Subject: New 2.6 m survey aircraft

Hello,

We build small survey aircraft and sell them through specialist dealers to surveyors and farm advisers. Our customers want to map larger sites with heavier cameras. We need a twin-boom pusher aircraft of 2.6 m span, electric, flown by autopilot, on its own wheels from mown grass. We expect to sell 150 a year.

It must carry 4 kg and fly for 40 minutes with the payload running. Please aim for 8.8 kg ready to fly without payload; take-off mass must never pass 15 kg. At 15 kg it should stall at no more than 65 km/h, and stand a 3.8 g pull-up and a 3 g landing. The controls must hold up to 120 km/h. It will stand in full summer sun between flights.

Our dealers stock one flight pack, and the aircraft must take it: 22.2 V, 16 Ah, 76 x 185 x 82 mm, 2.3 kg. If that pack fails in the air, the controls must live for at least five minutes more. Anyone must be able to make the motor safe from outside, without reaching past the propeller.

Surveyors travel by estate car, so no piece may be longer than 1.25 m once the aircraft is taken apart. The payload has to come out without taking off the wing. Dealers should be able to change a damaged wing panel, main undercarriage or propeller with hand tools.

Building it should cost us no more than €3,500 in parts and labour, without batteries and payload. We are a light fabrication and assembly shop. We have no room or people for wet lay-up, and at this volume we can't pay for hardened moulds.

Regards,
Head of product

## Design

**What 15 kg asks of the wing**

Positions are x from the centreline, y aft of the wing's leading edge and z above the ground.

At 15 kg and 3.8 g the wing lifts 15 × 9.81 × 3.8 = 559 N. A 3 g landing puts 15 × 9.81 × 3 = 441 N into the undercarriage. The root chord is 312 mm, and the wing has about 0.72 m². With an assumed maximum lift coefficient of 1.3, it stalls at √(2 × 147 / (1.225 × 0.72 × 1.3)) = 16 m/s, or 58 km/h.

**Three panels for an estate car**

Two half wings would need one joint fewer, but each would be 1.30 m long, over the 1.25 m limit. I use a 723 mm centre panel and two outer panels. With its joiner sticking out, an outer panel is 1,300 − 168 = 1,132 mm long.

An outer panel has 34% of the area, so it lifts 190 N, centred about 435 mm from the joint: 83 N m. The joiner is a 20 × 1.5 mm carbon tube with a section modulus of 375 mm³, which gives 221 MPa. In 6061-T6 the same tube would have a factor of only 1.25 against its yield of 276 MPa, so it loses. A pointed pin further aft holds the incidence, and one toggle latch keeps each panel on.

Further in, the moment reaches about 146 N m. Two 8 × 2 mm carbon caps, 43 mm apart between centres, carry it at 146,000 / 43 / 16 = 212 MPa. Plywood webs keep them apart.

**Two tail panels instead of three**

A flat tailplane with two fins is the usual answer. To match the pitch area here it would need a 159 mm chord between the booms, plus the fins, and separate pitch and yaw surfaces. An inverted V does both jobs with two panels and two servos, and braces the booms into a triangle. Each panel has a 180 mm chord and slopes at 28°.

The booms are 16 × 1 mm carbon tubes, 644 mm apart. The 432 mm propeller clears them by √(322² + 50²) − 216 − 8 = 102 mm. A tail load of 63 N at 120 km/h, with an assumed coefficient of 0.8, puts 32 N on each boom at a lever of 0.70 m: 22 N m over 166 mm³, or 133 MPa.

**Shells without lay-up**

Glass laminate would be stiffer, but the shop can't lay it up. Injection moulds for shells this large can't be paid off at 150 a year. Vacuum-formed ABS needs only simple tools, so the cost aim settles it: 1 mm for the wing and tail, 1.3 mm for the pod. The pod's sides have 1.5° of draft.

ABS is soft and grows in the sun. Spruce stringers of 3 × 5 mm, five lines above and four below, therefore support the wing skins at most about 42 mm apart behind the nose. A spruce wedge keeps the fixed trailing edges straight.

Ribs, webs and formers are laser-cut birch plywood, slotted together so that they locate each other. Fairings, tail fittings and servo covers have shapes that would need several tools each, so they are sintered nylon. The tube seats in the boom fairings and tail pods are reamed to 20.2 and 16.2 mm, which leaves 0.1 mm for glue.

**Hanging the pod under the wing**

Two carbon dowels in front and two M6 bolts at the rear join the pod to the wing. The dowels load a 6 mm plywood web with 161 N per g, or 612 N at 3.8 g. The web is tenoned through 6 mm root ribs and bonded to both skins. The rear bolts pull on a beech block through metal sleeves that stand on the pod's bolt plate, so tightening them can't crush the wing.

The payload rides on a plywood tray in two aluminium channels under the wing. It slides out forward through the hatch. Without payload I estimate the balance point at y = 82 mm. A 4 kg load centred at y = 60 mm then moves it forward by 4 × 22 / 14.1 = 6 mm.

**Wheels for grass**

The main gear is one arched leaf of 6 mm 7075-T6. At 3 g each wheel lifts 221 N at 217 mm from the bolts: 48 N m. Across the two bolt holes 49 mm of width remains, so the stress is 48,000 / (49 × 6² / 6) = 163 MPa. A carbon leaf would be lighter, but needs lay-up. The leaf narrows from 60 to 26 mm as the moment falls. Its bolt holes are drilled, which keeps burnt edges out of the holes, where the stress peaks.

The leaf bolts to 12 mm of plywood between two formers. The nose leg has a coil spring with 30 mm of travel, from about 30 to 214 N. Before the leaf bends under load, the propeller clears the ground by 320 − 216 = 104 mm.

**Motor and current**

The pack holds 22.2 × 16 = 355 Wh, so 40 minutes allows an average of 533 W if the pack is emptied. A 400 rpm/V outrunner drives a 17 × 10 inch propeller directly, in its own two ball bearings. Its steady limit of 70 A gives 70 × 9.55 / 400 = 1.67 N m. I estimate that this propeller would draw about 100 A from a full pack, so the controller holds the motor to its limit, and an 80 A fuse protects the leads. Air enters through two slots in the chin and leaves through the cowl.

**Torque at the controls**

At 120 km/h the dynamic pressure is 681 Pa. I take all of it over each surface, centred at half its chord.

- Aileron, 615 × 49 mm: 0.5 N m, against 1.2 N m steady from a standard servo through its link.
- Ruddervator, 344 × 35 mm: 0.14 N m, against 0.65 N m from a slim servo, since the tail is only about 18 mm thick.
- Nose wheel, standing still: about 32 N, with an assumed friction of 0.8 at a radius of 10 mm, gives 0.26 N m, against 1 N m.

Pinned nylon hinges, four on an aileron and three on a ruddervator, sit in spruce. The leg turns in two bearings reamed in line in one nylon bracket.

**Packs, leads and the arming plug**

The flight pack sits in the nose, against a padded stop, to balance the motor. A 3S back-up pack of 11.1 × 1.5 = 16.7 Wh feeds the regulator's second input. With all servos at their limit, the logic and the payload on, the draw is about 112 W. With a tenth lost in the regulator, that still gives some eight minutes.

The arming plug is in the pod's right side under the wing, well ahead of the propeller. Pulling it cuts the motor only. Tail leads run inside the booms, aileron leads through the ribs, and all four drop to one twelve-pin plug in the pod.

**Building and servicing**

The pod's frame is slotted together outside, then bonded into the tub. Gear and electrics go in before the deck closes it. The booms are locked into the centre wing before the tail is bonded to them, so the wing sets their angle. Tray, pack and hatch follow, and the arming plug goes in last.

**Check against the brief**

- Span: met, 2,600 mm.
- Ready-to-fly mass of 8.8 kg: missed. I estimate 10.1 kg. Before release, either 1.3 kg must come out of the airframe, where thinner skins would eat into their factor against buckling, or you must accept 10.1 kg.
- Take-off mass with 4 kg: estimated 14.1 kg, under 15 kg; to be weighed.
- Stall: 58 km/h calculated; to be tested.
- 40 minutes: estimated 46; the average draw with the payload running and the charge left at landing have to be worked out, then tested.
- 3.8 g: to be tested. Joiner and caps are as above; the skins have an estimated factor of 1.5 against buckling when hot.
- 3 g landing: 163 MPa in the leaf; the whole path is to be drop-tested.
- Controls at 120 km/h: servo torque is sufficient; flutter is to be tested.
- Summer sun and mown grass: to be tested. Whether the hot skins buckle where spruce and carbon hold back their growth has to be worked out first.
- Flight pack: met, its 76 × 185 × 82 mm fit with 62 mm left for its plug ahead of the tray. Five minutes of back-up: about eight calculated; to be tested.
- Motor made safe from outside: met, the plug is 348 mm ahead of the propeller.
- Longest piece: met, 1,132 mm.
- Payload out with the wing on: met, but the flight pack must come out first.
- Mapping with a camera: missed. The belly is closed, and the autopilot and servo board lie right under the tray's two openings, so a camera can't see the ground. Before release, the units under one of them must be moved, and the floor and belly opened there. New places for these units and their leads have to be worked out, and so does the width of the opening: the belly lies 84 mm below the tray, and the lens's view widens on the way.
- Dealer repairs: met for the outer wing panels (one latch each), leaf (four M5 bolts) and propeller (one M8 nut). The centre panel also comes off with hand tools, but the tail is bonded to suit it, so the fit of a new one is to be tested. A new tail must be bonded on with its wing or a jig.
- No lay-up or hardened moulds: met. The output of 150 a year is to be proven on the first batch.
- Cost: not costed. Parts and labour must be priced against €3,500 before release. Formed ABS, laser-cut plywood and bought tubes serve it.

Other weak spots: a 2 m/s sink may bring the leaf to 466 MPa, near its yield of about 500, and the peak at its bolt holes comes on top. The leaf must be made longer, since a thicker one would be stiffer and pass more load to the airframe, and this landing worked out again, before release. With pack and hatch off, the balance point is only about 11 mm ahead of the main axles, so a slight slope or push can tip the aircraft back on someone unloading it. Before release, a stand under the booms must be designed and tried on sloping grass, to be in place whenever the pack is out, at rigging too. It has to meet the booms 362 mm above the ground, and keep the aircraft from rolling off it. The model has none of the changes named here and in the list yet: it still has the 10.1 kg build, the closed belly, the units under both openings and the short leaf, and it lacks the stand.

design.py (build123d, millimetres) builds the pieces and their assembly, and ends with product, the parts list, where each made piece names the folder of its shop programs. Its other words: bodies: what moves as one, the first standing still; joins: how the copies of a body hold; joints: a tree, each at 0 in the pose drawn; stops: copies that meet at the end of a range; loops: pins that close a linkage; rolls: how it runs on the floor; springs: their two ends; cables: drawn only; order: each copy with the way it comes from, and how far; show: about six seconds of the product at work; along: threaded on before the wire is fixed; carries: the load of its use; yearly: how many are made in a year; spec: the ratings, loads, sizes and flows of such a product; drives: what moves each axis; tools: tool points with their payload; balances: it walks, flies, swims or balances. Part 1 of 5:

FILE: design.py
"""Twin-boom pusher UAV of 2.6 m span with an inverted V-tail and an electric drive.

x runs along the span (+x is the left wing), y aft from the leading edge, z up from the floor.
Pieces of the left side are drawn; the right side takes the same pieces turned over, or their mirror images.
"""

import functools
import math
from bisect import bisect
from itertools import accumulate

from build123d import *


# ---- Stock and fits
PLY, THICK_PLY = 3, 6  # birch plywood
SKIN, POD_WALL = 1, 1.3
BOND, BEAD = 0.2, 0.4  # glue line under a skin; room for a bead of thickened glue
SEAM = 0.09  # each half shell ends so far from its parting
PLAY = 0.1  # in a glued slot or hole
GAP = 0.5  # half the gap between parts that come off
SEAL_T, SEAL_W = 1.5, 3.2  # foam in those gaps: squeezed by a third, it keeps the latches tight
DRAFT = 1.5
TRIM_R = 1.5  # the router's radius in a cut-out's corners
SMALL_PILOT, SMALL_CLEAR = 1.6, 2.4  # for tapping screws 2.2
PILOT = 2.1  # for tapping screws 2.9
M3_CLEAR, M4_CLEAR, M5_CLEAR, M6_CLEAR = 3.4, 4.5, 5.5, 6.6
CROSS_D = 3.1  # for an M3 screw as a cross pin
SEAT_PLAY, SEAT_LEAD_IN, SEAT_RELIEF = 0.2, 0.5, (0.4, 4)  # a tube's reamed seat in sintered nylon: glue line, chamfer, and the reamer's run-out, wider and long
SINTERED_PLAY = 0.3  # in a glued hole that is left as sintered

# ---- Wing: in its own frame, y along the chord and z square to it
HALF_SPAN, JOINT_X, CHORD = 1300, 362, 312
WING_Z, INCIDENCE = 407.5, 3  # of the leading edge
WING_THICK, WING_CAMBER = 0.15, 0.03  # NACA 3415
EDGE_HALF = 1.2  # half the trailing edge's thickness
THINNING = 0.4  # of an outer bottom skin as it is formed, outboard and aft
TIP_ROWS = (  # x, leading edge, trailing edge
    (1236, 16.5, 241), (1248, 16.8, 239.5), (1257, 17.2, 233.5), (1264, 18, 222), (1275, 20.5, 197),
    (1285, 27, 166), (1293, 38, 136), (1298, 55, 112), (HALF_SPAN, 72, 96))
TIP_X = TIP_ROWS[0][0]
NOTCH_X, NOTCH_Y, FAIRING_R = 80, 50, 6  # the pod's fairing, let into the leading edge
NOTCH_WEB_Y, SPAR_Y, REAR_SPAR_Y = 52, 90, 258  # front faces
CAP_W, CAP_T = 8, 2  # carbon spar caps
NOSE_STRIP_D, NOSE_STRIP_Z = 8, 0.1  # spruce that backs the seam in the leading edge
RIB_LANDS = {1: [(k, 0.19) for k in range(3, 7)], -1: [(1, 0.3), *((k, 0.18) for k in range(2, 6)), (6, 0.26)]}  # point of the section and its glue line, above and below
RIB_RIM = 6  # wood left round a lightening hole
STRINGER = (3, 5)
STRINGER_GLUE, STRINGER_PLAY, STRINGER_RIM = {1: BOND, -1: 0.19}, 0.3, 9  # its glue line, above and below; in its notch; a notched rib's rim
STRINGERS = {1: (0.17, 0.42, 0.53, 0.625, 0.715), -1: (0.16, 0.44, 0.57, 0.705)}  # shares of the chord, above and below: no flat skin spans more than 42
TRAILING_STRIP = 6  # a spruce wedge so wide keeps the trailing edge straight
WEB_TENON = 22  # high, where the notch's web passes through a root rib
CENTRE_END, OUTER_START = JOINT_X - GAP, JOINT_X + GAP
CENTRE_RIBS = (81, 170, 311, 330, CENTRE_END - PLY)  # inner faces; the first carries the pod, the third and fourth the boom
ROOT_END = CENTRE_RIBS[0] + THICK_PLY
OUTER_RIBS = (OUTER_START, 430, 570, 765, 855, 1040, 1225)
OUTER_END = OUTER_RIBS[-1] + PLY
RIB_END, SPAR_SPLIT, REAR_SPLIT = 296, 8, 4.5  # where ribs and spars are halved into each other
JOINER_D, JOINER_WALL, JOINER_Y, JOINER_Z = 20, 1.5, 110, 9
JOINER_FROM, JOINER_LENGTH = 168, 408
SLEEVE_D, SLEEVE_WALL, SLEEVE_LENGTH = 22, 0.9, 195
PIN_D, PIN_Y, PIN_Z, PIN_FROM, PIN_LENGTH = 8, 222, 6, 328, 110  # incidence pin
PIN_WALL, PIN_NOSE = 1, (3, 8)  # the point that finds its hole: across its tip, long
DOWEL_X, DOWEL_Z, DOWEL_FROM, DOWEL_LENGTH = 45, 412, 36, 62
WING_BOLT_X, WING_BOLT_Y = 47.5, 279
BUSH_D, BUSH_SHANK, BUSH_TOP = 14, 11, 402
HARD_POINT_Z, HARD_POINT_W = 396.7, 30  # the seats of the sleeves' heads; wide, from the rear spar
BUSH_HOLE, BUSH_COUNTERBORE = BUSH_SHANK + 0.2, BUSH_D + 0.5
COLLAR_R, SLIDING_PLAY = 15, 0.3  # the collars that tie the joiner to the spar; a pin in a laser-cut hole
LEAD_Y, LEAD_Z, LEAD_GROMMETS = 140, 8, ((12, 189), (-12, 189))  # the way of the servo leads
WING_GROMMET, FIREWALL_GROMMET = (12, 8, 16, 2, SKIN), (20, 15, 25, 2, THICK_PLY)  # hole, bore, flange, its thickness, panel
LATCH_X, LATCH_Y = 355, 133  # the lever's pivot
BACKING_HALF, CATCH_BLOCK_END = 11, 14  # the blocks that take a latch's screws; the wing's, from its catch

# ---- Ailerons: in a frame on the hinge line
AILERON_X, AILERON_Y, AILERON_SWEEP = 660, 239, 3.8  # inner end of the hinge line
AILERON_DROP = 5.5  # hinge line under the top skin
AILERON_TOP_GAP, KNUCKLE_ROOM, AILERON_END_GAP = 1.1, 3.5, 0.75  # each side of the hinge line and of the cut
SPAR_BACK = KNUCKLE_ROOM + PLY  # from a hinge line to the far face of a web
AILERON_LENGTH, AILERON_RIB_END = 572, 38  # of its spar and its rib
AILERON_HINGES, EYE_TILT = (30, 165, 355, 540), 12  # their moving shanks lean down into the wedge
AILERON_HORN_AT, AILERON_HORN, AILERON_THROW = 132, 28, 20
HORN_SCREWS = ((-6, 14), (6, 14), (0, 31))  # their heads on the top skin, from the horn's middle and the hinge line
HORN_FOOT, HORN_BOSS, HORN_BLOCK = 2.5, (6, 5.5), (22, 35)  # thick; across and high; the spruce inside, long and to its rear face
AILERON_BAY = (OUTER_RIBS[3] + PLY, OUTER_RIBS[4], 104, 178)  # the servo's frame: x from, to, y from, to

# ---- Booms and tail: the tail in its own frame, x down a panel from the apex
BOOM_X, BOOM_Z, BOOM_D, BOOM_WALL = 322, 370, 16, 1
BOOM_FROM, BOOM_TO = 190, 1090
SOCKET_D, SOCKET_WALL, SOCKET_FROM, SOCKET_TO = 20, 1.9, 166, 366
FERRULE_HEAD, FERRULE_SPIGOT, FERRULE_BORE = BOOM_FROM - SOCKET_FROM, 24, 9  # pushed home, its face stops on the pylon
LOCK_Y, LOCK_SPOTFACE = BOOM_FROM - FERRULE_HEAD / 2, 0.4
PYLON_ROWS = ((96, 8, 385), (106, 19, 376), (122, 27, 366), (140, 31, 359.5), (158, 32, 357))  # y, width, bottom
PYLON_BOTTOM, PYLON_END, PYLON_WALL = PYLON_ROWS[-1][2], 318, 1.2
PYLON_FOOT, PYLON_FOOT_R, PYLON_END_R = (76, 270, CHORD - 2, 3.5), 8, 2  # the flange under the wing: across, from, to, thick; its corners; the fairing's rear edge
PYLON_JOINT, PYLON_LUG = 160, (151, 360.6)  # ahead of this, a cap covers the tail's plug; y and z of the lug that takes its screw
TONGUE_W, TONGUE_TOP, TONGUES = 15.8, 406, ((PYLON_JOINT, 184), (231, 255))  # bonded and bolted between the boom ribs
TONGUE_BOLTS = [((start + end) / 2, TONGUE_TOP - 6.5) for start, end in TONGUES]
TAIL_LEAD_HOLE = (131, 10)  # y and diameter, in the skin over the cap
TAIL_Y, TAIL_CHORD, TAIL_THICK, TAIL_SLOPE = 1020, 180, 0.1, 28
TAIL_SPAN = BOOM_X / math.cos(math.radians(TAIL_SLOPE))
APEX_Z = BOOM_Z + BOOM_X * math.tan(math.radians(TAIL_SLOPE))
TAIL_SKIN_FROM, TAIL_SKIN_TO, TAIL_SKIN_END, TAIL_SPIGOT, POD_SPIGOT = 12, 351, 144.5, 13, 8
TAIL_HINGE_Y = 145
TAIL_WEB_Y = TAIL_HINGE_Y - KNUCKLE_ROOM - PLY
TAIL_TUBE_D, TAIL_TUBE_Y, TAIL_TUBE_FROM, TAIL_TUBE_LENGTH = 8, 25, 10, 343  # carbon spar
TAIL_RIBS = (112, 208, 286)
TAIL_BAY = (TAIL_RIBS[1] + PLY, TAIL_RIBS[2], 30, 92)
TAIL_LEAD_Y = 92
TAIL_POD_D, TAIL_POD_FROM, TAIL_POD_END, TAIL_POD_POINT = 19, -2, 184, 34
LUG_YS, LUG_RISE, LUG_R, LUG_T, RIDGE = (73, 127), 19, 5.5, 3.5, 13  # the two bolted lugs on the apex
STRAP_Y, STRAP_W, STRAP_T, STRAP_SCREW, STRAP_END = 54, 16, 2, 19, 26
RUDDER_FROM, RUDDER_TO, RUDDER_MITRE, RUDDER_Y = 9, 352.5, 33, 147.5
RUDDER_HINGES = (45, 180, 325)
RUDDER_HORN_AT, RUDDER_HORN, RUDDER_THROW, RUDDER_SLOT = 229, 20, 25, (5, 19)
HORN_T, HORN_R, HINGE_D = 2, 4.5, 3
HINGE_SHANK, HINGE_BLOCK = 15, (18, 12.5, 7)  # the spruce that it is potted in: along the hinge line, deep, high

# ---- Pod
AXIS_Z = 320  # thrust line, and the parting of the shells
NOSE_Y, HATCH_Y, COWL_Y, COWL_END = -555, -60, 300, 448
NOSE_LENGTHS, NOSE_FULLNESS = (240, 400, 330), 2.1  # rounding of the sides, the top and the belly
POD_ROWS = (  # y, half width, height above and depth below the parting, fullness above and below, tumblehome
    (NOSE_Y, 101, 105, 104, 2.1, 2.1, 0), (-350, 101, 105, 104, 2.2, 2.7, 0), (-150, 101, 105, 104, 2.4, 3.8, 0),
    (HATCH_Y, 100, 107, 104, 2.5, 4.2, 0), (-25, 99, 108, 104, 2.8, 4.3, 0), (0, 98, 109, 104, 3.6, 4.4, 0),
    (25, 97, 111, 104, 6.5, 4.5, 0), (NOTCH_Y, 96, 113, 104, 10, 4.6, 0), (170, 92, 113, 104, 12, 5, 0), (COWL_Y, 87, 113, 104, 12, 5, 0))
RING_D, RING_HOLE = 74, 46
COWL_ROWS = (
    (COWL_Y, 87, 68.5, 104, 14, 5, 0), (340, 85, 64, 100, 12, 4.6, 0.05), (365, 82, 59, 94, 9, 4.2, 0.13), (390, 75, 53, 83, 7, 3.6, 0.22),
    (411, 65, 47, 69, 5, 3, 0.25), (431, 51, 41, 52, 3.2, 2.4, 0.18), (COWL_END, RING_D / 2, RING_D / 2, RING_D / 2, 2, 2, 0))
VENT, VENT_R = ((5.5, 271), (45, 274), (42, 243), (5.5, 241)), 7  # x and z of the corners
SADDLE_GAP, SADDLE_OPENING = 0.1, (-62, 62, 66, 289)
HATCH_LATCH_Y, HATCH_LATCH_Z = -158, 310
COWL_SCREW_Y, COWL_SCREW_ZS, COWL_TONGUE = 310, (284, 344), (14, 28)
INLET_X, INLET_Y, INLET_SIZE = 27, -488, (50, 24)  # cooling air is rammed in through the chin, ahead of the wheel's spray
HATCH_RELIEF = 1  # the hatch's rim stands so far above the parting, so that only its seal bears
SEAM_STRIP = (1, 20)  # laps the seam of tub and deck inside
ARMING_Y, ARMING_Z, ARMING_HOLE = 108, 283, 24  # the arming plug, in the right side under the wing

# ---- Pod frame: front faces of the formers
BULKHEAD_Y, HATCH_FORMER_Y, WING_FORMER_Y, GEAR_FORMER_YS = -350, HATCH_Y - PLY, 41, (158, 246)
FIREWALL_Y = COWL_Y - THICK_PLY
FORMER_RIM, SILL_RIM = 13, 12
KEEL_X, KEEL_SPLIT, FLOOR_Z, FLOOR_HALF = 46.5, 238, 248, 66
FLOOR_TOP, FLOOR_TABS, TAB = FLOOR_Z + PLY, (-265, -160, 15, 140, 275), 20
SILL_TOP = AXIS_Z - GAP
GEAR_PLATE_HALF, GEAR_TENON = KEEL_X - PLAY / 2, 70
GEAR_BAY = (GEAR_FORMER_YS[0] + THICK_PLY, GEAR_FORMER_YS[1])  # between the two formers
BOLT_PLATE_Z, BOLT_PLATE_HALF, BOLT_PLATE_TENON = 374, 66, 50
HATCH_PINS, HATCH_PIN_D, HATCH_PIN_LENGTH = ((93, -110), (-93, -110)), 4, 8
STUD_Y, STUD_HEAD, STUD_LENGTH, KEYHOLE = -532, (8, 2.7), 7, 8  # holds the hatch's nose down; it slides so far aft into its keyhole
STUD_CONE = 1.2  # on top of its head: it draws the nose down on to the seal
TRAY_Z, TRAY_HALF, TRAY_END, TRAY_BLOCK = 300, 72, 166, 26  # the payload's tray slides in from the hatch
TRAY_TAPER, RAIL, RAIL_DROP = (6, 24), (8, 6, 1), 0.3  # its leading corners; the channels that it runs in: deep, high, wall; their mouths lie so much low
TRAY_BOLTS = [(x, HATCH_FORMER_Y - TRAY_BLOCK / 2) for x in (-73, 73)]
TIE_YS, TIE_X, MOTOR_GROMMET_AT = (-205, -120, -10), 54.5, (-28, 267)  # ties hold the leads on the floor's edges

# ---- Landing gear
GEAR_Y, WHEEL_D, WHEEL_W, WHEEL_HUB, AXLE_D = 205, 96, 33, 30, 5
AXLE_STUD, AXLE_HEXAGON, AXLE_JOURNAL = (6, 15), (12, 3.5), 39  # thread and length; across flats and thick; the plain length
WHEEL_BUSH_D, WHEEL_COLLAR = 7, (10, 5)
LEAF_TOP, LEAF_T, LEAF_W, LEAF_FOOT_W = 224, 6, 60, 26
LEAF_WAIST = 50  # from here outward it narrows as the bending moment falls, so that all its length springs
LEAF_CROWN, LEAF_STRAIGHT = 118, 5  # half the crown; between the two arcs
LEAF_ARCS = ((91, 60), (176, 30))  # inside radius and angle
GEAR_BOLTS = [(x, GEAR_Y + y) for x in (-30, 30) for y in (-14, 14)]
NOSE_GEAR_Y, NOSE_WHEEL_D, NOSE_WHEEL_W, NOSE_HUB = -362, 74, 26, 26.8
FORK_GAP, FORK_W, FORK_T, FORK_NECK = 29, 36, 14, 14
FORK_BOTTOM, FORK_ARCH, FORK_PIN, FORK_TOP = 29, 64.5, 89, 94
STROKE = 30
LEG_D, LEG_SHAFT_D, LEG_BORE, LEG_BOTTOM, LEG_PIN, LEG_SHOULDER = 16, 10, 14, FORK_TOP + STROKE, 132, 302
PISTON_D, PISTON_SPIGOT_D, PISTON_BOTTOM, PISTON_TOP = 12, 8, 84, 199
LEG_BUSH_H, PISTON_HEAD_H, HEAD_SPIGOT = 16, 10, (6, 8)  # the two acetal guides, 85 over all
LEG_BUSH_BORE = PISTON_D + 0.1  # as reamed: pressing it in closes it by 0.09, which leaves the anodised piston 0.1 of play
GUIDE_D, GUIDE_HOLE, GUIDE_SHOULDER = 4, 4.1, LEG_D + 0.1  # the guide pin's shoulder is longer than the leg is wide, so its nut can't squeeze the leg
GUIDE_HEAD, GUIDE_THREAD, GUIDE_NECK = (7, 3, 2), (3, 7), (2.2, 1.5)  # across, high and socket; thread and length; across and long
GUIDE_WASHER = (3.2, 7, GUIDE_NECK[1])  # the nut draws it against the shoulder, and it bridges the thread's neck
SPRING_D, SPRING_WIRE, SPRING_FITTED, SPRING_FREE, SPRING_COILS = 13.4, 2, 78, 83, 18  # 6.1 N/mm: from 30 to 214 N
BLOCK_W, BLOCK_T, BLOCK_H, BLOCK_BOTTOM, BLOCK_WALL = 48, 3.5, 14, 234, 3.5  # one bracket with both steering bearings
BLOCK_BOLTS = [(x, z) for z in (262, 300) for x in (-18, 18)]
STEER_THROW, STEER_ARM_T, STEER_HUB = 30, 8, 20

# ---- Servos and links
SERVO_CASE, SERVO_END, SERVO_UP, SERVO_DOWN = (40.4, 20), 10.1, 10, 26.7  # standard servo: ears on z = 0, holes 49.5 x 10
SERVO_EARS, SERVO_EAR_T, SERVO_ARM, SERVO_ARM_Z = 54.5, 2.5, 23, 13.1
SERVO_MID = SERVO_END - SERVO_CASE[0] / 2
SERVO_HOLES = [(SERVO_MID + x * 49.5 / 2, y * 5) for x in (-1, 1) for y in (-1, 1)]
SLIM_CASE, SLIM_END, SLIM_ARM, SLIM_ARM_Z = (30, 10, 35), 7, 17, 2.2  # 10 mm wing servo with flat lugs
SLIM_LUGS, SLIM_LUG_T = ((-27, -17), (11, -17)), 2
SPLINE_D, ARM_T = 5.9, 3  # 25-tooth spline
LINK, LINK_ROD, BALL_HALF = 78, 50, 3.5  # between the balls; the M3 rod; from a ball's centre to its seat
LATCH_HOLES, LATCH_REACH, CATCH_HOLES = ((-6.5, 0), (-17, 0)), 13.2, ((6, -4.25), (6, 4.25))
LATCH_T, LATCH_CLEAR, BAIL_Z = 0.8, 2.7, 3.6

# ---- Drive and electrics
MOTOR_Y, MOTOR_D, MOTOR_BOLT_CIRCLE, MOTOR_SHAFT = 365, 50, 30, 8
MOUNT_T, STANDOFF_D, STANDOFF_CIRCLE = 3, 10, 80
STANDOFF_LENGTH = MOTOR_Y - MOUNT_T - COWL_Y
PROP_Y, PROP_D, PROP_PITCH, PROP_HUB = 456, 432, 254, 14
MOTOR_KV, CURRENT_LIMIT = 400, 70  # rpm/V; amperes: the controller holds the motor to its steady rating
BATTERY, PAD_T, STOP_H = (76, 185, 82), 2, 65
STOP_Y = BULKHEAD_Y + THICK_PLY  # the pack bears on a padded plywood stop there
BATTERY_Y = STOP_Y + THICK_PLY + PAD_T + BATTERY[1] / 2
STRAP_YS, BATTERY_STRAP = (-290, -185), (1.2, 20)
BOARD, BOARD_AT, BOARD_SPACER = (70, 44, 1.6), (10, 105), 10
BOARD_HOLES = [(x * 31, y * 18) for x in (-1, 1) for y in (-1, 1)]
BOARD_OUTPUTS = [(7.8 * k - 24, 11) for k in range(7)]  # payload, throttle, right aileron, right and left ruddervator, left aileron, steering
BOARD_SIGNALS, BOARD_POWER = (-8, -15), (19, -13)
PITOT_Y, PITOT_Z, PITOT_D = -405, 200, 5
UNITS = {  # size, and the middle of its underside
    "Speed controller": ((42, 72, 24), (-30, 205, FLOOR_TOP)),
    "Regulator": ((32, 56, 18), (28, 210, FLOOR_TOP)),
    "Power module": ((26, 36, 14), (-44, 48, FLOOR_TOP)),
    "Autopilot": ((45, 82, 16), (22, -8, FLOOR_TOP + PAD_T)),
    "Telemetry radio": ((26, 50, 11), (30, -105, FLOOR_TOP)),
    "Receiver": ((24, 42, 13), (42, -466, SILL_TOP)),
    "Airspeed sensor": ((18, 26, 12), (-58, -405, SILL_TOP)),
    "Satellite receiver": ((36, 36, 13), (0, -503, SILL_TOP)),
    "Control battery": ((35, 75, 26), (56, -392, SILL_TOP)),
    "Main fuse": ((25, 76, 20), (-44, -30, FLOOR_TOP)),
    "Feed fuse": ((14, 32, 12), (48, -266, FLOOR_TOP)),
    "Tap fuse": ((14, 32, 12), (-56, 102, FLOOR_TOP)),
}
PLUGS = {  # mated pairs that hang in their leads, and are parted with both hands: size, and middle
    "Battery plug": ((21, 11, 36), (-18, -124, 300)),
    "Control plug": ((10, 5.5, 22), (70, -327, 303)),
    "Wing plug": ((19, 11, 26), (0, 200, 340)),
}
ARMING_BODY, ARMING_FLANGE, ARMING_GRIP, ARMING_SCREWS = (14, 26, 18), (44, 4), (10, 21, 26), ((0, -17), (0, 17))
RECEIVER_HOLE = (46, -437)


# ================================================================ Curves and frames
@functools.cache
def row_slopes(rows):
    rates = [[(v - u) / (b[0] - a[0]) for u, v in zip(a[1:], b[1:])] for a, b in zip(rows, rows[1:])]
    return [rates[0], *([2 * p * q / (p + q) if p * q > 0 else 0 for p, q in zip(a, b)] for a, b in zip(rates, rates[1:])), rates[-1]]


@functools.cache
def blend(rows, x):
    """The rows' values at x, on curves that pass through them and never overshoot; straight on beyond the ends."""
    slopes = row_slopes(rows)
    if not rows[0][0] < x < rows[-1][0]:
        k = 0 if x <= rows[0][0] else -1
        return [v + s * (x - rows[k][0]) for v, s in zip(rows[k][1:], slopes[k])]
    k = bisect([r[0] for r in rows], x) - 1
    step = rows[k + 1][0] - rows[k][0]
    t = (x - rows[k][0]) / step
    return [(1 + 2 * t) * (1 - t) ** 2 * a + t * (1 - t) ** 2 * step * p + t * t * (3 - 2 * t) * b + t * t * (t - 1) * step * q
            for a, b, p, q in zip(rows[k][1:], rows[k + 1][1:], slopes[k], slopes[k + 1])]


def stations(sizes, start, end, count):
    """Places for a loft's sections, at even steps along its outline."""
    fine = [start + (end - start) * (1 - math.cos(math.pi * k / 600)) / 2 for k in range(601)]
    marks = [(x, *sizes(x)) for x in fine]
    run = [0, *accumulate(math.dist(a, b) for a, b in zip(marks, marks[1:]))]
    inner = [(bisect(run, s := run[-1] * k / count) - 1, s) for k in range(1, count)]
    return [start, *(fine[i] + (fine[i + 1] - fine[i]) * (s - run[i]) / (run[i + 1] - run[i]) for i, s in inner), end]


def within(curve, x, inset):
    """The height at x of the line that runs inset under a curve."""
    return min(curve(x + inset * math.sin(t)) - inset * math.cos(t) for t in (math.radians(k) for k in range(-90, 91, 3))) if inset else curve(x)


def closed_spline(points, corners):
    """A smooth line through the points, closed by straight lines through the corners."""
    ends = [points[-1], *corners, points[0]]
    return Wire([Edge.make_spline(points, parameters=list(range(len(points)))), *(Edge.make_line(a, b) for a, b in zip(ends, ends[1:]))])


def slope(degrees):
    return math.tan(math.radians(degrees))


def frame(origin, z, x=None):
    return Plane(origin, x_dir=x, z_dir=z).location


def other_side(place, thickness=None):
    """The same place on the right side: a flat piece of that thickness is turned over, any other has its y reversed."""
    plane = Plane(place)
    across = lambda v: Vector(-v.X, v.Y, v.Z)
    return frame(across(plane.origin + plane.z_dir * (thickness or 0)), across(plane.z_dir) * (1 if thickness is None else -1), across(plane.x_dir))


def both(*places, thickness=None):
    """All on the left, then all on the right."""
    return [*places, *(other_side(p, thickness) for p in places)]


def facing(*places):
    """As both(), for a piece that is symmetric along its x."""
    return [*places, *(other_side(p) * Rot(0, 0, 180) for p in places)]


def right_hand(part):
    with BuildPart() as piece:
        add(part)
        mirror(about=Plane.XZ, mode=Mode.REPLACE)
    return piece.part


def point(place, x=0, y=0, z=0):
    return (place * Pos(x, y, z)).position


def way(place, x=0, y=0, z=0):
    return point(place, x, y, z) - place.position


def across_x(x):
    """For a rib: its sketch's x runs aft, its y up."""
    return Plane.YZ.offset(x).location


def across_y(y, thickness):
    """For a former or a spar with its front face at y: its sketch's x runs along the span, its y up."""
    return Plane.XZ.offset(-y - thickness).location


def patch(x0, x1, y0, y1, radius=0, mode=Mode.SUBTRACT):
    """A rectangle by its edges, in the sketch at hand."""
    with Locations(((x0 + x1) / 2, (y0 + y1) / 2)):
        if radius:
            RectangleRounded(abs(x1 - x0), abs(y1 - y0), radius, mode=mode)
        else:
            Rectangle(abs(x1 - x0), abs(y1 - y0), mode=mode)


def circles(centres, d, mode=Mode.SUBTRACT):
    with Locations(*centres):
        Circle(d / 2, mode=mode)


def lobe(p, r, q, s):
    """Two circles and their common tangents, as a face."""
    p, q = Vector(*p), Vector(*q)
    along, turn = (q - p).normalized(), math.degrees(math.acos((r - s) / (q - p).length))
    left, right = along.rotate(Axis.Z, turn), along.rotate(Axis.Z, -turn)
    return Face(Wire([Edge.make_three_point_arc(p + left * r, p - along * r, p + right * r), Edge.make_line(p + right * r, q + right * s),
                      Edge.make_three_point_arc(q + right * s, q + along * s, q + left * s), Edge.make_line(q + left * s, p + left * r)]))


def bent_section(start, thickness, run):
    """A strip from start toward +x, by its outer face: run holds lengths, and downward bends as (inside radius, angle)."""
    at, heading, edges = Vector(*start), Vector(1, 0), []
    inward = lambda: heading.rotate(Axis.Z, -90)
    edges.append(Edge.make_line(at, at + inward() * thickness))
    for item in run:
        if isinstance(item, tuple):
            centre = at + inward() * (item[0] + thickness)
            spokes = [-inward().rotate(Axis.Z, -item[1] * f) for f in (0, 0.5, 1)]
            edges += [Edge.make_three_point_arc(*(centre + v * r for v in spokes)) for r in (item[0], item[0] + thickness)]
            at, heading = centre + spokes[2] * (item[0] + thickness), heading.rotate(Axis.Z, -item[1])
        else:
            edges += [Edge.make_line(at + inward() * t, at + inward() * t + heading * item) for t in (0, thickness)]
            at += heading * item
    return Face(Wire.combine([*edges, Edge.make_line(at, at + inward() * thickness)])[0])


def drill(places, d, depth=4):
    """Holes through a thin wall, each along its frame's z, in the part at hand."""
    with Locations(*places):
        Cylinder(d / 2, 2 * depth, mode=Mode.SUBTRACT)


UP = (Align.CENTER, Align.CENTER, Align.MIN)
DOWN = (Align.CENTER, Align.CENTER, Align.MAX)


# ================================================================ Aerofoils
def outboard(x):
    """From 0 at the panel joint to 1 at the last rib."""
    return max(x - JOINT_X, 0) / (OUTER_END - JOINT_X)


class Foil:
    """A wing of four-digit NACA sections between the edges that plan(x) gives."""

    BALL = [(math.sin(t) * math.cos(a), math.sin(t) * math.sin(a), math.cos(t))
            for t in (math.radians(k) for k in range(0, 91, 3)) for a in (k * math.pi / 6 for k in range(12))]

    def __init__(self, plan, thick, camber):
        self.plan, self.thick, self.camber = functools.cache(plan), thick, camber

    def edges(self, x, inset=0):
        return -within(lambda s: -self.plan(s)[0], x, inset), within(lambda s: self.plan(s)[1], x, inset)

    def height(self, x, y, side):
        front, back = self.plan(x)
        u = min(max((y - front) / (back - front), 0), 1)
        half = 5 * self.thick * (0.2969 * math.sqrt(u) - 0.126 * u - 0.3516 * u**2 + 0.2843 * u**3 - 0.1036 * u**4)
        mean = self.camber * (1 - ((u - 0.4) / (0.4 if u < 0.4 else 0.6)) ** 2)
        return (back - front) * (half + side * mean) + EDGE_HALF * u

    def z(self, x, y, side, inset=0):
        """The top (side 1) or the underside (-1), or the face that lies inset within it."""
        if not inset:
            return side * self.height(x, y, side)
        return side * min(self.height(x + inset * a, y + inset * b, side) - inset * c for a, b, c in self.BALL)

    def line(self, x, side, inset=0, end=None, count=16):
        """(y, z) from the leading edge aft, closest where it curves most."""
        front, back = self.edges(x, inset)
        ys = [front + ((end or back) - front) * (k / count) ** 2 for k in range(count + 1)]
        return [(front, 0), *((y, side * max(side * self.z(x, y, side, inset), 2 * SEAM)) for y in ys[1:])]

    def half(self, xs, side, inset=0, thinning=0):
        """What lies on one side of the chord plane, and a little past it; outboard and aft, the inset may lose thinning."""
        wires = []
        for x in xs:
            points = [Vector(x, y, z + side * thinning * outboard(x) * (y / CHORD) ** 2) for y, z in self.line(x, side, inset)]
            wires.append(closed_spline(points, [Vector(x, p.Y, -side * (2 + inset)) for p in (points[-1], points[0])]))
        return Solid.make_loft(wires, ruled=len(xs) == 2)

    def outline(self, x, end, inset=0):
        """The section as a face in (y, z), cut square at end."""
        points = [*self.line(x, -1, inset, end)[:0:-1], *self.line(x, 1, inset, end)]
        return Face(closed_spline([Vector(*p) for p in points], []))

    def rib(self, x, end):
        """A wing rib's section: it bears on the skins just behind the nose, and leaves room for a bead of glue elsewhere."""
        halves = [self.line(x, side, SKIN + BEAD, end) for side in (-1, 1)]
        for half, side in zip(halves, (-1, 1)):
            for k, glue_line in RIB_LANDS[side]:
                half[k] = self.line(x, side, SKIN + glue_line, end)[k]
        return Face(closed_spline([Vector(*p) for p in (*halves[0][:0:-1], *halves[1])], []))

    def lightening(self, x, *ys, rim=None):
        """A rib's hole between two centres, as large as its rim allows."""
        spans = [(y, self.z(x, y, -1) + LINER, self.z(x, y, 1) - LINER) for y in ys]
        return lobe(*(v for y, low, high in spans for v in ((y, (low + high) / 2), (high - low) / 2 - (rim or min(RIB_RIM, (high - low) / 4)))))

    def along_chord(self, x, share):
        front, back = self.plan(x)
        return front + share * (back - front)

    def tangent(self, x, y, side):
        """A frame on the skin: x along the span, z outward."""
        return frame((x, y, self.z(x, y, side)), (0, side * (self.z(x, y - 1, side) - self.z(x, y + 1, side)), 2 * side), (1, 0, 0))


def wing_plan(x):
    out = (x - JOINT_X) / (TIP_X - JOINT_X)
    return (out * TIP_ROWS[0][1], CHORD + out * (TIP_ROWS[0][2] - CHORD)) if out <= 1 else blend(TIP_ROWS, min(x, HALF_SPAN))


WING_FOIL = Foil(wing_plan, WING_THICK, WING_CAMBER)
CENTRE_FOIL = Foil(lambda x: (0, CHORD), WING_THICK, WING_CAMBER)
TAIL_FOIL = Foil(lambda x: (0, TAIL_CHORD), TAIL_THICK, 0)
LINER, EDGE_LINER = SKIN + BOND, SKIN + 0.17  # from a skin's outside to the wood under it, and to an edge that is pressed into the glue
WING = Pos(0, 0, WING_Z) * Rot(-INCIDENCE, 0, 0)
TAIL = Pos(0, TAIL_Y, APEX_Z) * Rot(0, TAIL_SLOPE, 0)
AILERON = Pos(AILERON_X, AILERON_Y, 0) * Rot(0, 0, -AILERON_SWEEP)  # in the wing: x along the hinge line's plan


@functools.cache
def centre_body(side, inset=0):
    return CENTRE_FOIL.half((-JOINT_X - 20, JOINT_X + 20), side, inset)


@functools.cache
def outer_body(side, inset=0, thinning=0):
    tip = stations(lambda x: WING_FOIL.edges(x, inset), TIP_X, HALF_SPAN - 1.5 * inset, 32)
    return WING_FOIL.half((JOINT_X - 20, TIP_X), side, inset, thinning).fuse(WING_FOIL.half(tip, side, inset, thinning))


@functools.cache
def tail_body(side, inset=0):
    return TAIL_FOIL.half((-20 - inset, TAIL_SPAN + 20 + inset), side, inset)


def shell_of(body, side, start=None, end=None, **wall):
    """One skin of a wing, trimmed to length and at its parting."""
    with BuildPart() as skin:
        add(body(side))
        split(bisect_by=Plane((0, 0, side * SEAM), z_dir=(0, 0, side)))
        split(bisect_by=Plane.YZ.offset(start))
        if end:
            split(bisect_by=Plane.YZ.offset(end), keep=Keep.BOTTOM)
        add(body(side, SKIN, **wall), mode=Mode.SUBTRACT)
    return skin.part


# ================================================================ The pod's shape
def pod_sizes(y, side, rows=POD_ROWS, inset=0):
    """Half width, height from the parting, fullness and tumblehome of the upper (side 1) or lower (-1) half."""
    def size(k):
        def curve(at):
            reach = min(max((at - NOSE_Y) / NOSE_LENGTHS[k], 0), 1)
            return blend(rows, at)[k] * (1 - (1 - reach) ** NOSE_FULLNESS) ** (1 / NOSE_FULLNESS)
        return within(curve, y, inset)
    row = blend(rows, y)
    return size(0), size(1 if side > 0 else 2), row[3 if side > 0 else 4], row[5] * (side > 0)


def pod_point(sizes, side, turn):
    """(x, z) on a half section; turn runs from 0 at the left parting to pi at the right."""
    half, high, full, lean = sizes
    c, s = math.cos(turn), math.sin(turn)
    r = (abs(c) ** full + abs(s) ** full) ** (-1 / full)
    return (half - slope(DRAFT) * high * r * s - lean * half * (r * s) ** 2) * r * c, AXIS_Z + side * high * r * s


def pod_line(sizes, side, past=0):
    return [pod_point(sizes, side, math.pi * k / 40) for k in range(-past, 41 + past)]


def pod_at(y, side, rows=POD_ROWS, inset=0, x=None, z=None):
    """The place on the left half of the shell that has this x, or this z."""
    sizes, low, high = pod_sizes(y, side, rows, inset), 0, math.pi / 2
    for _ in range(30):
        found = pod_point(sizes, side, turn := (low + high) / 2)
        low, high = (turn, high) if (found[0] > x if z is None else side * found[1] < side * z) else (low, turn)
    return Vector(found[0], y, found[1])


def pod_tangent(y, z, rows=POD_ROWS):
    """A frame on the left side of the shell: x up, z outward."""
    on = lambda dy, dz: pod_at(y + dy, 1 if z > AXIS_Z else -1, rows, z=z + dz)
    up, aft = on(0, 1) - on(0, -1), on(1, 0) - on(-1, 0)
    return frame(on(0, 0), aft.cross(up), up)


@functools.cache
def pod_half(side, start, end, count, inset=0):
    """The pod on one side of the parting, and a little past it."""
    ys = stations(lambda y: pod_sizes(y, side, inset=inset)[:2], max(start, NOSE_Y + (inset + 0.1 if inset else 0.3)), end, count)
    return Solid.make_loft([closed_spline([Vector(x, y, z) for x, z in pod_line(pod_sizes(y, side, inset=inset), side, 2)], []) for y in ys])


def pod_outline(above, below):
    """A whole section as a face in (x, z)."""
    halves = [[Vector(*p) for p in pod_line(sizes, side)] for sizes, side in ((above, 1), (below, -1))]
    return Face(Wire([Edge.make_spline(points, parameters=list(range(len(points)))) for points in halves]))


def wing_underside(gap):
    """The centre wing's underside as (y, z) in the product, lowered by gap."""
    points = []
    for y, z in CENTRE_FOIL.line(0, -1, count=20):
        normal = Vector(0, CENTRE_FOIL.z(0, y, -1) - CENTRE_FOIL.z(0, y - 0.01, -1), -0.01).normalized() if y else Vector(0, -1, 0)
        at = point(WING, *(Vector(0, y, z) + normal * gap))
        points.append((at.Y, at.Z))
    return points


def wing_room(gap):
    """All that lies above the wing's underside, as a face in (y, z)."""
    points = [Vector(*p) for p in wing_underside(gap)]
    return Face(closed_spline(points, [points[-1] + Vector(30, 0.5), points[-1] + Vector(30, 90), points[0] + Vector(-3, 60)]))


SADDLE_ROWS = tuple(wing_underside(SADDLE_GAP)[3:])
SADDLE_Z = min(z for _, z in SADDLE_ROWS)
POD_LINER = POD_WALL + BOND


def leaf_seat(inset):
    """The recess across the belly, in (y, z)."""
    with BuildSketch() as seat:
        with Locations((GEAR_Y, LEAF_TOP + inset)):
            Trapezoid(LEAF_W + 4 + 2 * (14 + inset) * slope(30), 14, 60, align=(Align.CENTER, Align.MAX))
    return seat.sketch


@functools.cache
def tub_body(inset=0):
    with BuildPart() as body:
        add(pod_half(-1, NOSE_Y, COWL_Y + 20 + inset, 76, inset))
        extrude(Plane.YZ * leaf_seat(inset), amount=120, both=True, mode=Mode.SUBTRACT)
    return body.part


@functools.cache
def hatch_body(inset=0):
    return pod_half(1, NOSE_Y, HATCH_Y + 20 + inset, 40, inset)


def saddle(down, inward):
    """The room that the wing takes out of the pod, grown downward and into the fairing."""
    with BuildPart() as room:
        with BuildSketch(Plane.YZ):
            add(wing_room(SADDLE_GAP + down))
        extrude(amount=120, both=True)
        with BuildSketch(Plane.XY.offset(SADDLE_Z - 10)):  # the fairing stays, and fills the wing's notch
            patch(inward - NOTCH_X, NOTCH_X - inward, HATCH_Y, NOTCH_Y - inward, FAIRING_R - inward, Mode.ADD)
        extrude(amount=120, taper=DRAFT, mode=Mode.SUBTRACT)
    return room.part


@functools.cache
def deck_body(inset=0):
    with BuildPart() as body:
        add(pod_half(1, HATCH_Y - 20 - inset, COWL_Y + 20 + inset, 48, inset))
        if inset:  # the sheet thins where it turns round the fairing's foot
            add(saddle(inset, 0.3 * inset), mode=Mode.SUBTRACT)
        add(saddle(0.3 * inset, inset), mode=Mode.SUBTRACT)
        if inset:  # and it rounds the inside of the saddle's shoulders
            fillet([e for e in body.edges() if e.length > CHORD and e.center().Z > SADDLE_Z - 10 and abs(e.center().X) > NOTCH_X], 1.5)
    return body.part


@functools.cache
def cowl_body(inset=0):
    ys = stations(lambda y: pod_sizes(y, -1, COWL_ROWS, inset)[:2], COWL_Y - 2 - inset, COWL_END - inset, 16)
    sections = [Plane.XZ.offset(-y) * pod_outline(*(pod_sizes(y, side, COWL_ROWS, inset) for side in (1, -1))) for y in ys]
    return Solid.make_loft([face.outer_wire() for face in sections])


def pod_shell(body, side, start=None, end=None, relief=SEAM):
    """One shell of the pod, trimmed at its parting and to length."""
    with BuildPart() as shell:
        add(body())
        if side:
            split(bisect_by=Plane((0, 0, AXIS_Z + side * relief), z_dir=(0, 0, side)))
        if start:
            split(bisect_by=Plane((0, start, 0), z_dir=(0, 1, 0)))
        if end:
            split(bisect_by=Plane((0, end, 0), z_dir=(0, -1, 0)))
        add(body(POD_WALL), mode=Mode.SUBTRACT)
    return shell.part


# ================================================================ Latches
WING_LATCH = CENTRE_FOIL.tangent(LATCH_X, LATCH_Y, 1)  # in the wing
WING_CATCH = WING_LATCH * Pos(LATCH_REACH, 0, 0)
POD_LATCH = pod_tangent(HATCH_LATCH_Y, HATCH_LATCH_Z)
CATCH_SEAT = pod_tangent(HATCH_LATCH_Y, HATCH_LATCH_Z + LATCH_REACH + CATCH_HOLES[0][0])
POD_CATCH = CATCH_SEAT * Pos(point(CATCH_SEAT.inverse() * POD_LATCH, LATCH_REACH, 0, BAIL_Z).X, 0, 0)
LATCHES, CATCHES = both(WING * WING_LATCH, POD_LATCH), both(WING * WING_CATCH, POD_CATCH)
BLOCK_UNDER = Pos(0, 0, -POD_LINER - 0.1 - THICK_PLY)


def spots(place, centres, z=0):
    return [place * Pos(x, y, z) for x, y in centres]


def backing(start, end, holes):
    """A block under a skin that takes a latch's or a catch plate's screws."""
    with BuildPart() as block:
        with BuildSketch():
            patch(start, end, -BACKING_HALF, BACKING_HALF, mode=Mode.ADD)
            circles(holes, SMALL_PILOT)
        extrude(amount=THICK_PLY)
    return block.part


def make_wing_latch_block():
    return backing(CENTRE_RIBS[3] + PLY + PLAY / 2 - LATCH_X, CENTRE_RIBS[4] - PLAY / 2 - LATCH_X, LATCH_HOLES)


def make_wing_catch_block():
    return backing(OUTER_START + PLY + PLAY / 2 - LATCH_X - LATCH_REACH, CATCH_BLOCK_END, CATCH_HOLES)


def make_tub_latch_block():
    return backing(-23, 1, LATCH_HOLES)


def make_hatch_catch_block():
    return backing(1.2, 12, CATCH_HOLES)


# ================================================================ Servo bays and links
class Bay:
    """A plywood frame on the bottom skin between two ribs, and the flush cover that is screwed to it."""

    def __init__(self, foil, x0, x1, y0, y1):
        front, back = (Vector((x0 + x1) / 2, y, foil.z(x1, y, -1, LINER + 0.3)) for y in (y0, y1))
        self.place = frame((front + back) / 2, Vector(1, 0, 0).cross(back - front), (1, 0, 0))
        self.size = (x1 - x0 - PLAY, y1 - y0)
        self.cover = (x0 + 2.5, x1 - 2.5, y0 + 3, y1 - 3)
        self.screws = [(x * (self.size[0] / 2 - 6.5), y * (self.size[1] / 2 - 12)) for x in (-1, 1) for y in (-1, 1)]
        self.seats = []  # for the screws' heads, just under the cover's face
        for place in spots(self.place, self.screws):
            at = place.position
            self.seats.append(place * Pos(0, 0, foil.z(at.X, at.Y, -1) - at.Z + 0.3) * Rot(180, 0, 0))

    def opening(self):
        """The cut-out in the skin, added to the sketch at hand."""
        patch(*(v + 0.4 * s for v, s in zip(self.cover, (-1, 1, -1, 1))), 5, Mode.ADD)

    def make_frame(self):
        with BuildPart() as piece:
            with BuildSketch():
                Rectangle(*self.size)
                RectangleRounded(self.size[0] - 24, self.size[1] - 10, 4, mode=Mode.SUBTRACT)
                circles(self.screws, SMALL_PILOT)
            extrude(amount=THICK_PLY)
        return piece.part

    def make_lid(self, body, arm):
        with BuildPart() as lid:
            with BuildSketch(Plane.XY.offset(-30)):
                patch(*self.cover, 4.6, Mode.ADD)
            extrude(amount=29)
            add(body, mode=Mode.INTERSECT)
            split(bisect_by=Plane(self.place), keep=Keep.BOTTOM)
            drill(self.seats, SMALL_CLEAR)
            with Locations(*self.seats):
                Cylinder(2.4, 2, align=UP, mode=Mode.SUBTRACT)
            with BuildSketch(Plane(arm * Pos(0, 0, ARM_T / 2) * Rot(0, 90, 0))):  # the arm swings in this slot
                SlotOverall(28, ARM_T + 2, rotation=90)
            extrude(amount=20, mode=Mode.SUBTRACT)
        return lid.part


LINK_SHANK = (12, 22)  # a ball link's tapped length, from the ball's centre


class Link:
    """A rod with a ball link at each end, from a servo's arm to a horn. Each ball's z points to its screw's head."""

    def __init__(self, servo_ball, horn_ball):
        self.balls = [servo_ball, horn_ball]
        self.axis, along = way(horn_ball, z=1), (horn_ball.position - servo_ball.position).normalized()
        self.ends = [frame(servo_ball.position, self.axis, along), frame(horn_ball.position, self.axis, -along)]
        self.rod = frame((servo_ball.position + horn_ball.position) / 2 + along * (LINK_ROD / 2), along)
        self.screws = [ball * Pos(0, 0, BALL_HALF) for ball in self.balls]
        self.lock_nuts = [frame(point(end, LINK_SHANK[1]), way(end, x=1)) for end in self.ends]


def flap_drive(hinge, horn_at, horn, arm_length, arm_z, drop, tilt):
    """Servo, arm and link ahead of a hinge line; the servo's output points toward -x, its arm hangs down."""
    arm = hinge * frame((horn_at + ARM_T, -LINK, -drop), (-1, 0, 0), (0, 0, -1))
    servo = arm * Pos(0, 0, -arm_z) * Rot(0, 0, -90 - tilt)
    return servo, arm, Link(arm * Pos(arm_length, 0, ARM_T + BALL_HALF), hinge * frame((horn_at - BALL_HALF, 0, -horn), (-1, 0, 0)))


# ================================================================ Centre wing
def cap_z(x, side):
    """The outer face of a spar cap, which is straight from the panel joint to the last rib; its glue line opens to a bead there."""
    ends = ((JOINT_X, LINER), (OUTER_END, SKIN + BEAD))
    root, tip = (side * min(side * WING_FOIL.z(at, SPAR_Y + (PLY + w) / 2, side, inset) for w in (-CAP_W, CAP_W)) for at, inset in ends)
    return root + (tip - root) * outboard(x)


def nose_strip_at(x):
    return Vector(x, WING_FOIL.plan(max(x, JOINT_X))[0] + EDGE_LINER + BEAD * outboard(x) + NOSE_STRIP_D / 2, NOSE_STRIP_Z)


def spar_notches(x):
    """In the rib at hand: the halving slot for the web, a notch for each cap, and one for the strip in the nose."""
    patch(SPAR_Y - PLAY / 2, SPAR_Y + PLY + PLAY / 2, -30, SPAR_SPLIT)
    for side in (1, -1):
        patch(SPAR_Y + (PLY - CAP_W - PLAY) / 2, SPAR_Y + (PLY + CAP_W + PLAY) / 2, cap_z(x + PLY, side) - side * (CAP_T + 0.03), side * 40)
    with Locations((nose_strip_at(x + PLY).Y - NOSE_STRIP_D / 2, NOSE_STRIP_Z)):
        SlotCenterToCenter(NOSE_STRIP_D, NOSE_STRIP_D + PLAY, mode=Mode.SUBTRACT)


LINES = [(side, share) for side, shares in STRINGERS.items() for share in shares]
NOSE_LINES, REAR_LINES = ([line for line in LINES if (line[1] * CHORD < SPAR_Y) == ahead] for ahead in (True, False))
CATCH_LINES = [(side, share) for side, share in REAR_LINES if side > 0 and abs(share * CHORD - LATCH_Y) < BACKING_HALF]  # starts at the catch's block
BAY_LINES = [(side, share) for side, share in REAR_LINES if side < 0 and WING_FOIL.along_chord(AILERON_BAY[0], share) < AILERON_BAY[3]]  # the servo's frame parts these
CATCH_END = LATCH_X + LATCH_REACH + CATCH_BLOCK_END

STRINGER_RUNS = {  # aerofoil, lines, from, long
    "Centre stringer": (CENTRE_FOIL, REAR_LINES, PLAY / 2 - CENTRE_RIBS[2], 2 * CENTRE_RIBS[2] - PLAY),
    "Nose stringer": (CENTRE_FOIL, NOSE_LINES, ROOT_END + PLAY / 2, CENTRE_RIBS[2] - ROOT_END - PLAY),
    "Outer stringer": (WING_FOIL, [line for line in LINES if line not in CATCH_LINES + BAY_LINES], OUTER_START + BOND, math.ceil(OUTER_END - OUTER_START)),
    "Catch stringer": (WING_FOIL, CATCH_LINES, CATCH_END + BOND, math.ceil(OUTER_END - CATCH_END)),
    "Bay stringer": (WING_FOIL, BAY_LINES, OUTER_START + BOND, math.floor(AILERON_BAY[0] - OUTER_START)),
    "Tip stringer": (WING_FOIL, BAY_LINES, AILERON_BAY[1] + BOND, OUTER_END - AILERON_BAY[1])}


def thinning_at(x, y):
    return THINNING * outboard(x) * (y / CHORD) ** 2


def under_skin(foil, x, side, share, bead=0):
    """The middle of a stringer's section: z toward the skin."""
    y = foil.along_chord(x, share)
    wall = SKIN - thinning_at(x, y) if side < 0 else SKIN
    return foil.tangent(x, y, side) * Pos(0, 0, -wall - STRINGER_GLUE[side] - bead - STRINGER[1] / 2)


@functools.cache
def stringer_places(name):
    """In the wing: z along the span, y toward the skin, which is straight at one share of the chord. On a tapered panel the glue line opens to a bead outboard."""
    foil, lines, start, length = STRINGER_RUNS[name]
    ends = [(under_skin(foil, start, *line), under_skin(foil, start + length, *line, bead=BEAD if foil is WING_FOIL else 0)) for line in lines]
    return [frame(near.position, far.position - near.position, way(near, z=1).cross(far.position - near.position)) for near, far in ends]


def make_stringer(name):
    with BuildPart() as stringer:
        Box(*STRINGER, STRINGER_RUNS[name][3], align=UP)
    return stringer.part


def stringer_notches(x):
    """In the rib at hand, whose middle is at x: one for each stringer that crosses it, square to the skin."""
    for name, (_, _, start, length) in STRINGER_RUNS.items():
        for place in stringer_places(name) if start < x < start + length else ():
            at, out = point(place, y=STRINGER[1] / 2, z=(x - start) / way(place, z=1).X), way(place, y=1)
            with Locations(Location((at.Y, at.Z), math.degrees(math.atan2(-out.Y, out.Z)))):
                Rectangle(STRINGER[0] + STRINGER_PLAY, 2 * (STRINGER[1] + PLAY), mode=Mode.SUBTRACT)


EDGE_RUNS = {  # aerofoil, from, long
    "Centre trailing strip": (CENTRE_FOIL, -CENTRE_END, 2 * CENTRE_END),
    "Outer trailing strip": (WING_FOIL, OUTER_START + GAP, math.floor(AILERON_X - OUTER_START) - 2)}
EDGE_ROOM = [CHORD - RIB_END - BEAD - k * TRAILING_STRIP for k in range(2)]  # its two faces, ahead of the trailing edge
TRAILING_SECTION = [(x * TRAILING_STRIP, side * round((CENTRE_FOIL.z(0, CHORD - EDGE_ROOM[x], 1, EDGE_LINER) - CENTRE_FOIL.z(0, CHORD - EDGE_ROOM[x], -1, EDGE_LINER)) / 2, 2))
                    for x, side in ((0, -1), (1, -1), (1, 1), (0, 1))]


def trailing_place(name):
    """In the wing: z along the span, x aft, midway between the skins."""
    foil, start, length = EDGE_RUNS[name]
    def middle(x, ahead):
        y = foil.plan(x)[1] - ahead
        return Vector(x, y, (foil.z(x, y, 1) + foil.z(x, y, -1) - thinning_at(start + length / 2, y)) / 2)
    front, along = middle(start, EDGE_ROOM[0]), middle(start + length, EDGE_ROOM[0]) - middle(start, EDGE_ROOM[0])
    return frame(front, along, along.cross(middle(start, EDGE_ROOM[1]) - front).cross(along))


def make_trailing_strip(name):
    with BuildPart() as strip:
        with BuildSketch():
            Polygon(*TRAILING_SECTION, align=None)
        extrude(amount=EDGE_RUNS[name][2])
    return strip.part


def in_wing(x, y, z):
    return point(WING.inverse(), x, y, z)


def wing_bolts(side):
    """Where the upright bolt sleeves pass through a skin."""
    near = in_wing(0, WING_BOLT_Y, HARD_POINT_Z + (2 if side > 0 else -8))
    return [(x, near.Y) for x in (-WING_BOLT_X, WING_BOLT_X)]


def dowel_holes(y):
    """Where the level dowels pass through a web whose middle is at y."""
    return [(x, in_wing(0, y, DOWEL_Z).Z) for x in (-DOWEL_X, DOWEL_X)]


def centre_cutouts(side):
    with BuildSketch() as cuts:
        patch(-NOTCH_X - 0.2, NOTCH_X + 0.2, -10, NOTCH_Y - 1.7 * side, TRIM_R + 0.1, Mode.ADD)  # follows the fairing's draft
        circles(wing_bolts(side), (BUSH_D if side > 0 else BUSH_SHANK) + 0.8, Mode.ADD)
        if side < 0:
            circles(LEAD_GROMMETS, WING_GROMMET[0], Mode.ADD)
            for x in (-BOOM_X, BOOM_X):
                circles([(x, TAIL_LEAD_HOLE[0])], TAIL_LEAD_HOLE[1], Mode.ADD)
                for start, end in TONGUES:
                    patch(x - TONGUE_W / 2 - 0.6, x + TONGUE_W / 2 + 0.6, in_wing(0, start - 1, SADDLE_Z).Y, in_wing(0, end + 1, SADDLE_Z).Y, 2, Mode.ADD)
    return cuts.sketch


WING_LATCH_HOLES, WING_CATCH_HOLES = both(*spots(WING_LATCH, LATCH_HOLES)), spots(WING_CATCH, CATCH_HOLES)


def make_centre_top_skin():
    with BuildPart() as skin:
        add(shell_of(centre_body, 1, -CENTRE_END, CENTRE_END))
        extrude(centre_cutouts(1), amount=50, both=True, mode=Mode.SUBTRACT)
        drill(WING_LATCH_HOLES, SMALL_CLEAR)
    return skin.part


def make_centre_bottom_skin():
    with BuildPart() as skin:
        add(shell_of(centre_body, -1, -CENTRE_END, CENTRE_END))
        extrude(centre_cutouts(-1), amount=50, both=True, mode=Mode.SUBTRACT)
    return skin.part


NOSE_HOLE, REAR_HOLE = (28, 64), (144, 196)  # the centres of a rib's lightening holes
WEB_ZS = [CENTRE_FOIL.z(0, NOTCH_WEB_Y, side, EDGE_LINER) for side in (-1, 1)]
TENON_Z = round(sum(WEB_ZS) / 2)


def centre_rib_face(*holes, rim=RIB_RIM, sleeve=True, pin=False):
    with BuildSketch() as rib:
        add(CENTRE_FOIL.rib(0, RIB_END))
        spar_notches(0)
        patch(REAR_SPAR_Y - PLAY / 2, REAR_SPAR_Y + PLY + PLAY / 2, -30, REAR_SPLIT)
        if sleeve:
            circles([(JOINER_Y, JOINER_Z)], SLEEVE_D + PLAY)
        if pin:
            with Locations((PIN_Y, PIN_Z)):  # long, so that the pin's distance from the joiner may stray
                SlotCenterToCenter(1, PIN_D + SLIDING_PLAY, mode=Mode.SUBTRACT)
        for ends in holes:
            add(CENTRE_FOIL.lightening(0, *ends, rim=rim), mode=Mode.SUBTRACT)
    return rib.sketch


def make_root_rib():
    """The pod hangs from its nose, which is solid and takes the web's tenon."""
    with BuildPart() as rib:
        with BuildSketch():
            add(centre_rib_face(REAR_HOLE, rim=STRINGER_RIM, sleeve=False))
            stringer_notches(CENTRE_RIBS[0] + THICK_PLY / 2)
            with Locations((NOTCH_WEB_Y + THICK_PLY / 2, TENON_Z)):
                Rectangle(THICK_PLY + PLAY, WEB_TENON + PLAY, mode=Mode.SUBTRACT)
        extrude(amount=THICK_PLY)
    return rib.part


def make_centre_rib():
    with BuildPart() as rib:
        with BuildSketch():
            add(centre_rib_face(NOSE_HOLE, REAR_HOLE, rim=STRINGER_RIM))
            stringer_notches(CENTRE_RIBS[1] + PLY / 2)
        extrude(amount=PLY)
    return rib.part


def make_joint_rib():  # ends the centre panel
    with BuildPart() as rib:
        extrude(centre_rib_face(NOSE_HOLE, REAR_HOLE, pin=True), amount=PLY)
    return rib.part


def make_boom_rib():
    """Left solid where the pylon's tongues are bonded and bolted to it."""
    with BuildPart() as rib:
        with BuildSketch():
            add(centre_rib_face(NOSE_HOLE, pin=True))
            circles([(LEAD_Y, LEAD_Z)], 18)
            circles([(at.Y, at.Z) for at in (in_wing(0, y, z) for y, z in TONGUE_BOLTS)], M4_CLEAR)
        extrude(amount=PLY)
    return rib.part


NOSE_STRIPS = ((CENTRE_RIBS[0], CENTRE_END), (OUTER_START + PLAY, OUTER_END))  # from, to


def nose_strip(start, end):
    """A strip's frame: z along the leading edge."""
    return frame(nose_strip_at(start), nose_strip_at(end) - nose_strip_at(start))


def make_centre_nose_strip():
    return tube(NOSE_STRIP_D, 0, NOSE_STRIPS[0][1] - NOSE_STRIPS[0][0])


def make_outer_nose_strip():
    return tube(NOSE_STRIP_D, 0, round(NOSE_STRIPS[1][1] - NOSE_STRIPS[1][0]))


def collar(tube_d):
    """Bonded to a rib and to the spar's web, it passes the joiner's load from one to the other."""
    with BuildPart() as piece:
        with BuildSketch():
            patch(SPAR_Y + PLY + PLAY / 2, JOINER_Y, JOINER_Z - COLLAR_R, JOINER_Z + COLLAR_R, mode=Mode.ADD)
            circles([(JOINER_Y, JOINER_Z)], 2 * COLLAR_R, Mode.ADD)
            circles([(JOINER_Y, JOINER_Z)], tube_d + PLAY)
        extrude(amount=THICK_PLY)
    return piece.part


def make_sleeve_collar():
    return collar(SLEEVE_D)


def make_joiner_collar():
    return collar(JOINER_D)


def make_wing_seal():
    with BuildPart() as seal:
        with BuildSketch():
            add(CENTRE_FOIL.outline(0, REAR_SPAR_Y + 20, SKIN + 2 * BEAD))
            add(CENTRE_FOIL.outline(0, REAR_SPAR_Y, SKIN + 2 * BEAD + SEAL_W), mode=Mode.SUBTRACT)
        extrude(amount=SEAL_T)
    return seal.part


def halving_slots(xs, split, thickness=PLY):
    for x in xs:
        patch(x - PLAY / 2, x + thickness + PLAY / 2, split, 50)


ROOT_RIB_XS = [CENTRE_RIBS[0], -ROOT_END]
CENTRE_RIB_XS, BOOM_RIB_XS, JOINT_RIB_XS = ([*xs, *(-x - PLY for x in xs)] for xs in (CENTRE_RIBS[1:2], CENTRE_RIBS[2:4], CENTRE_RIBS[4:]))


def make_centre_spar():
    with BuildPart() as web:
        with BuildSketch():
            patch(-CENTRE_END, CENTRE_END, cap_z(0, -1) + CAP_T, cap_z(0, 1) - CAP_T, mode=Mode.ADD)
            halving_slots(ROOT_RIB_XS, SPAR_SPLIT, THICK_PLY)
            halving_slots(CENTRE_RIB_XS + BOOM_RIB_XS + JOINT_RIB_XS, SPAR_SPLIT)
            circles(dowel_holes(SPAR_Y + PLY / 2), PIN_D + 0.3)
        extrude(amount=PLY)
    return web.part


def make_centre_rear_spar():
    with BuildPart() as web:
        with BuildSketch():
            patch(-CENTRE_END, CENTRE_END, *(CENTRE_FOIL.z(0, REAR_SPAR_Y + PLY, side, EDGE_LINER) for side in (-1, 1)), mode=Mode.ADD)
            halving_slots(ROOT_RIB_XS, REAR_SPLIT, THICK_PLY)
            halving_slots(CENTRE_RIB_XS + BOOM_RIB_XS + JOINT_RIB_XS, REAR_SPLIT)
        extrude(amount=PLY)
    return web.part
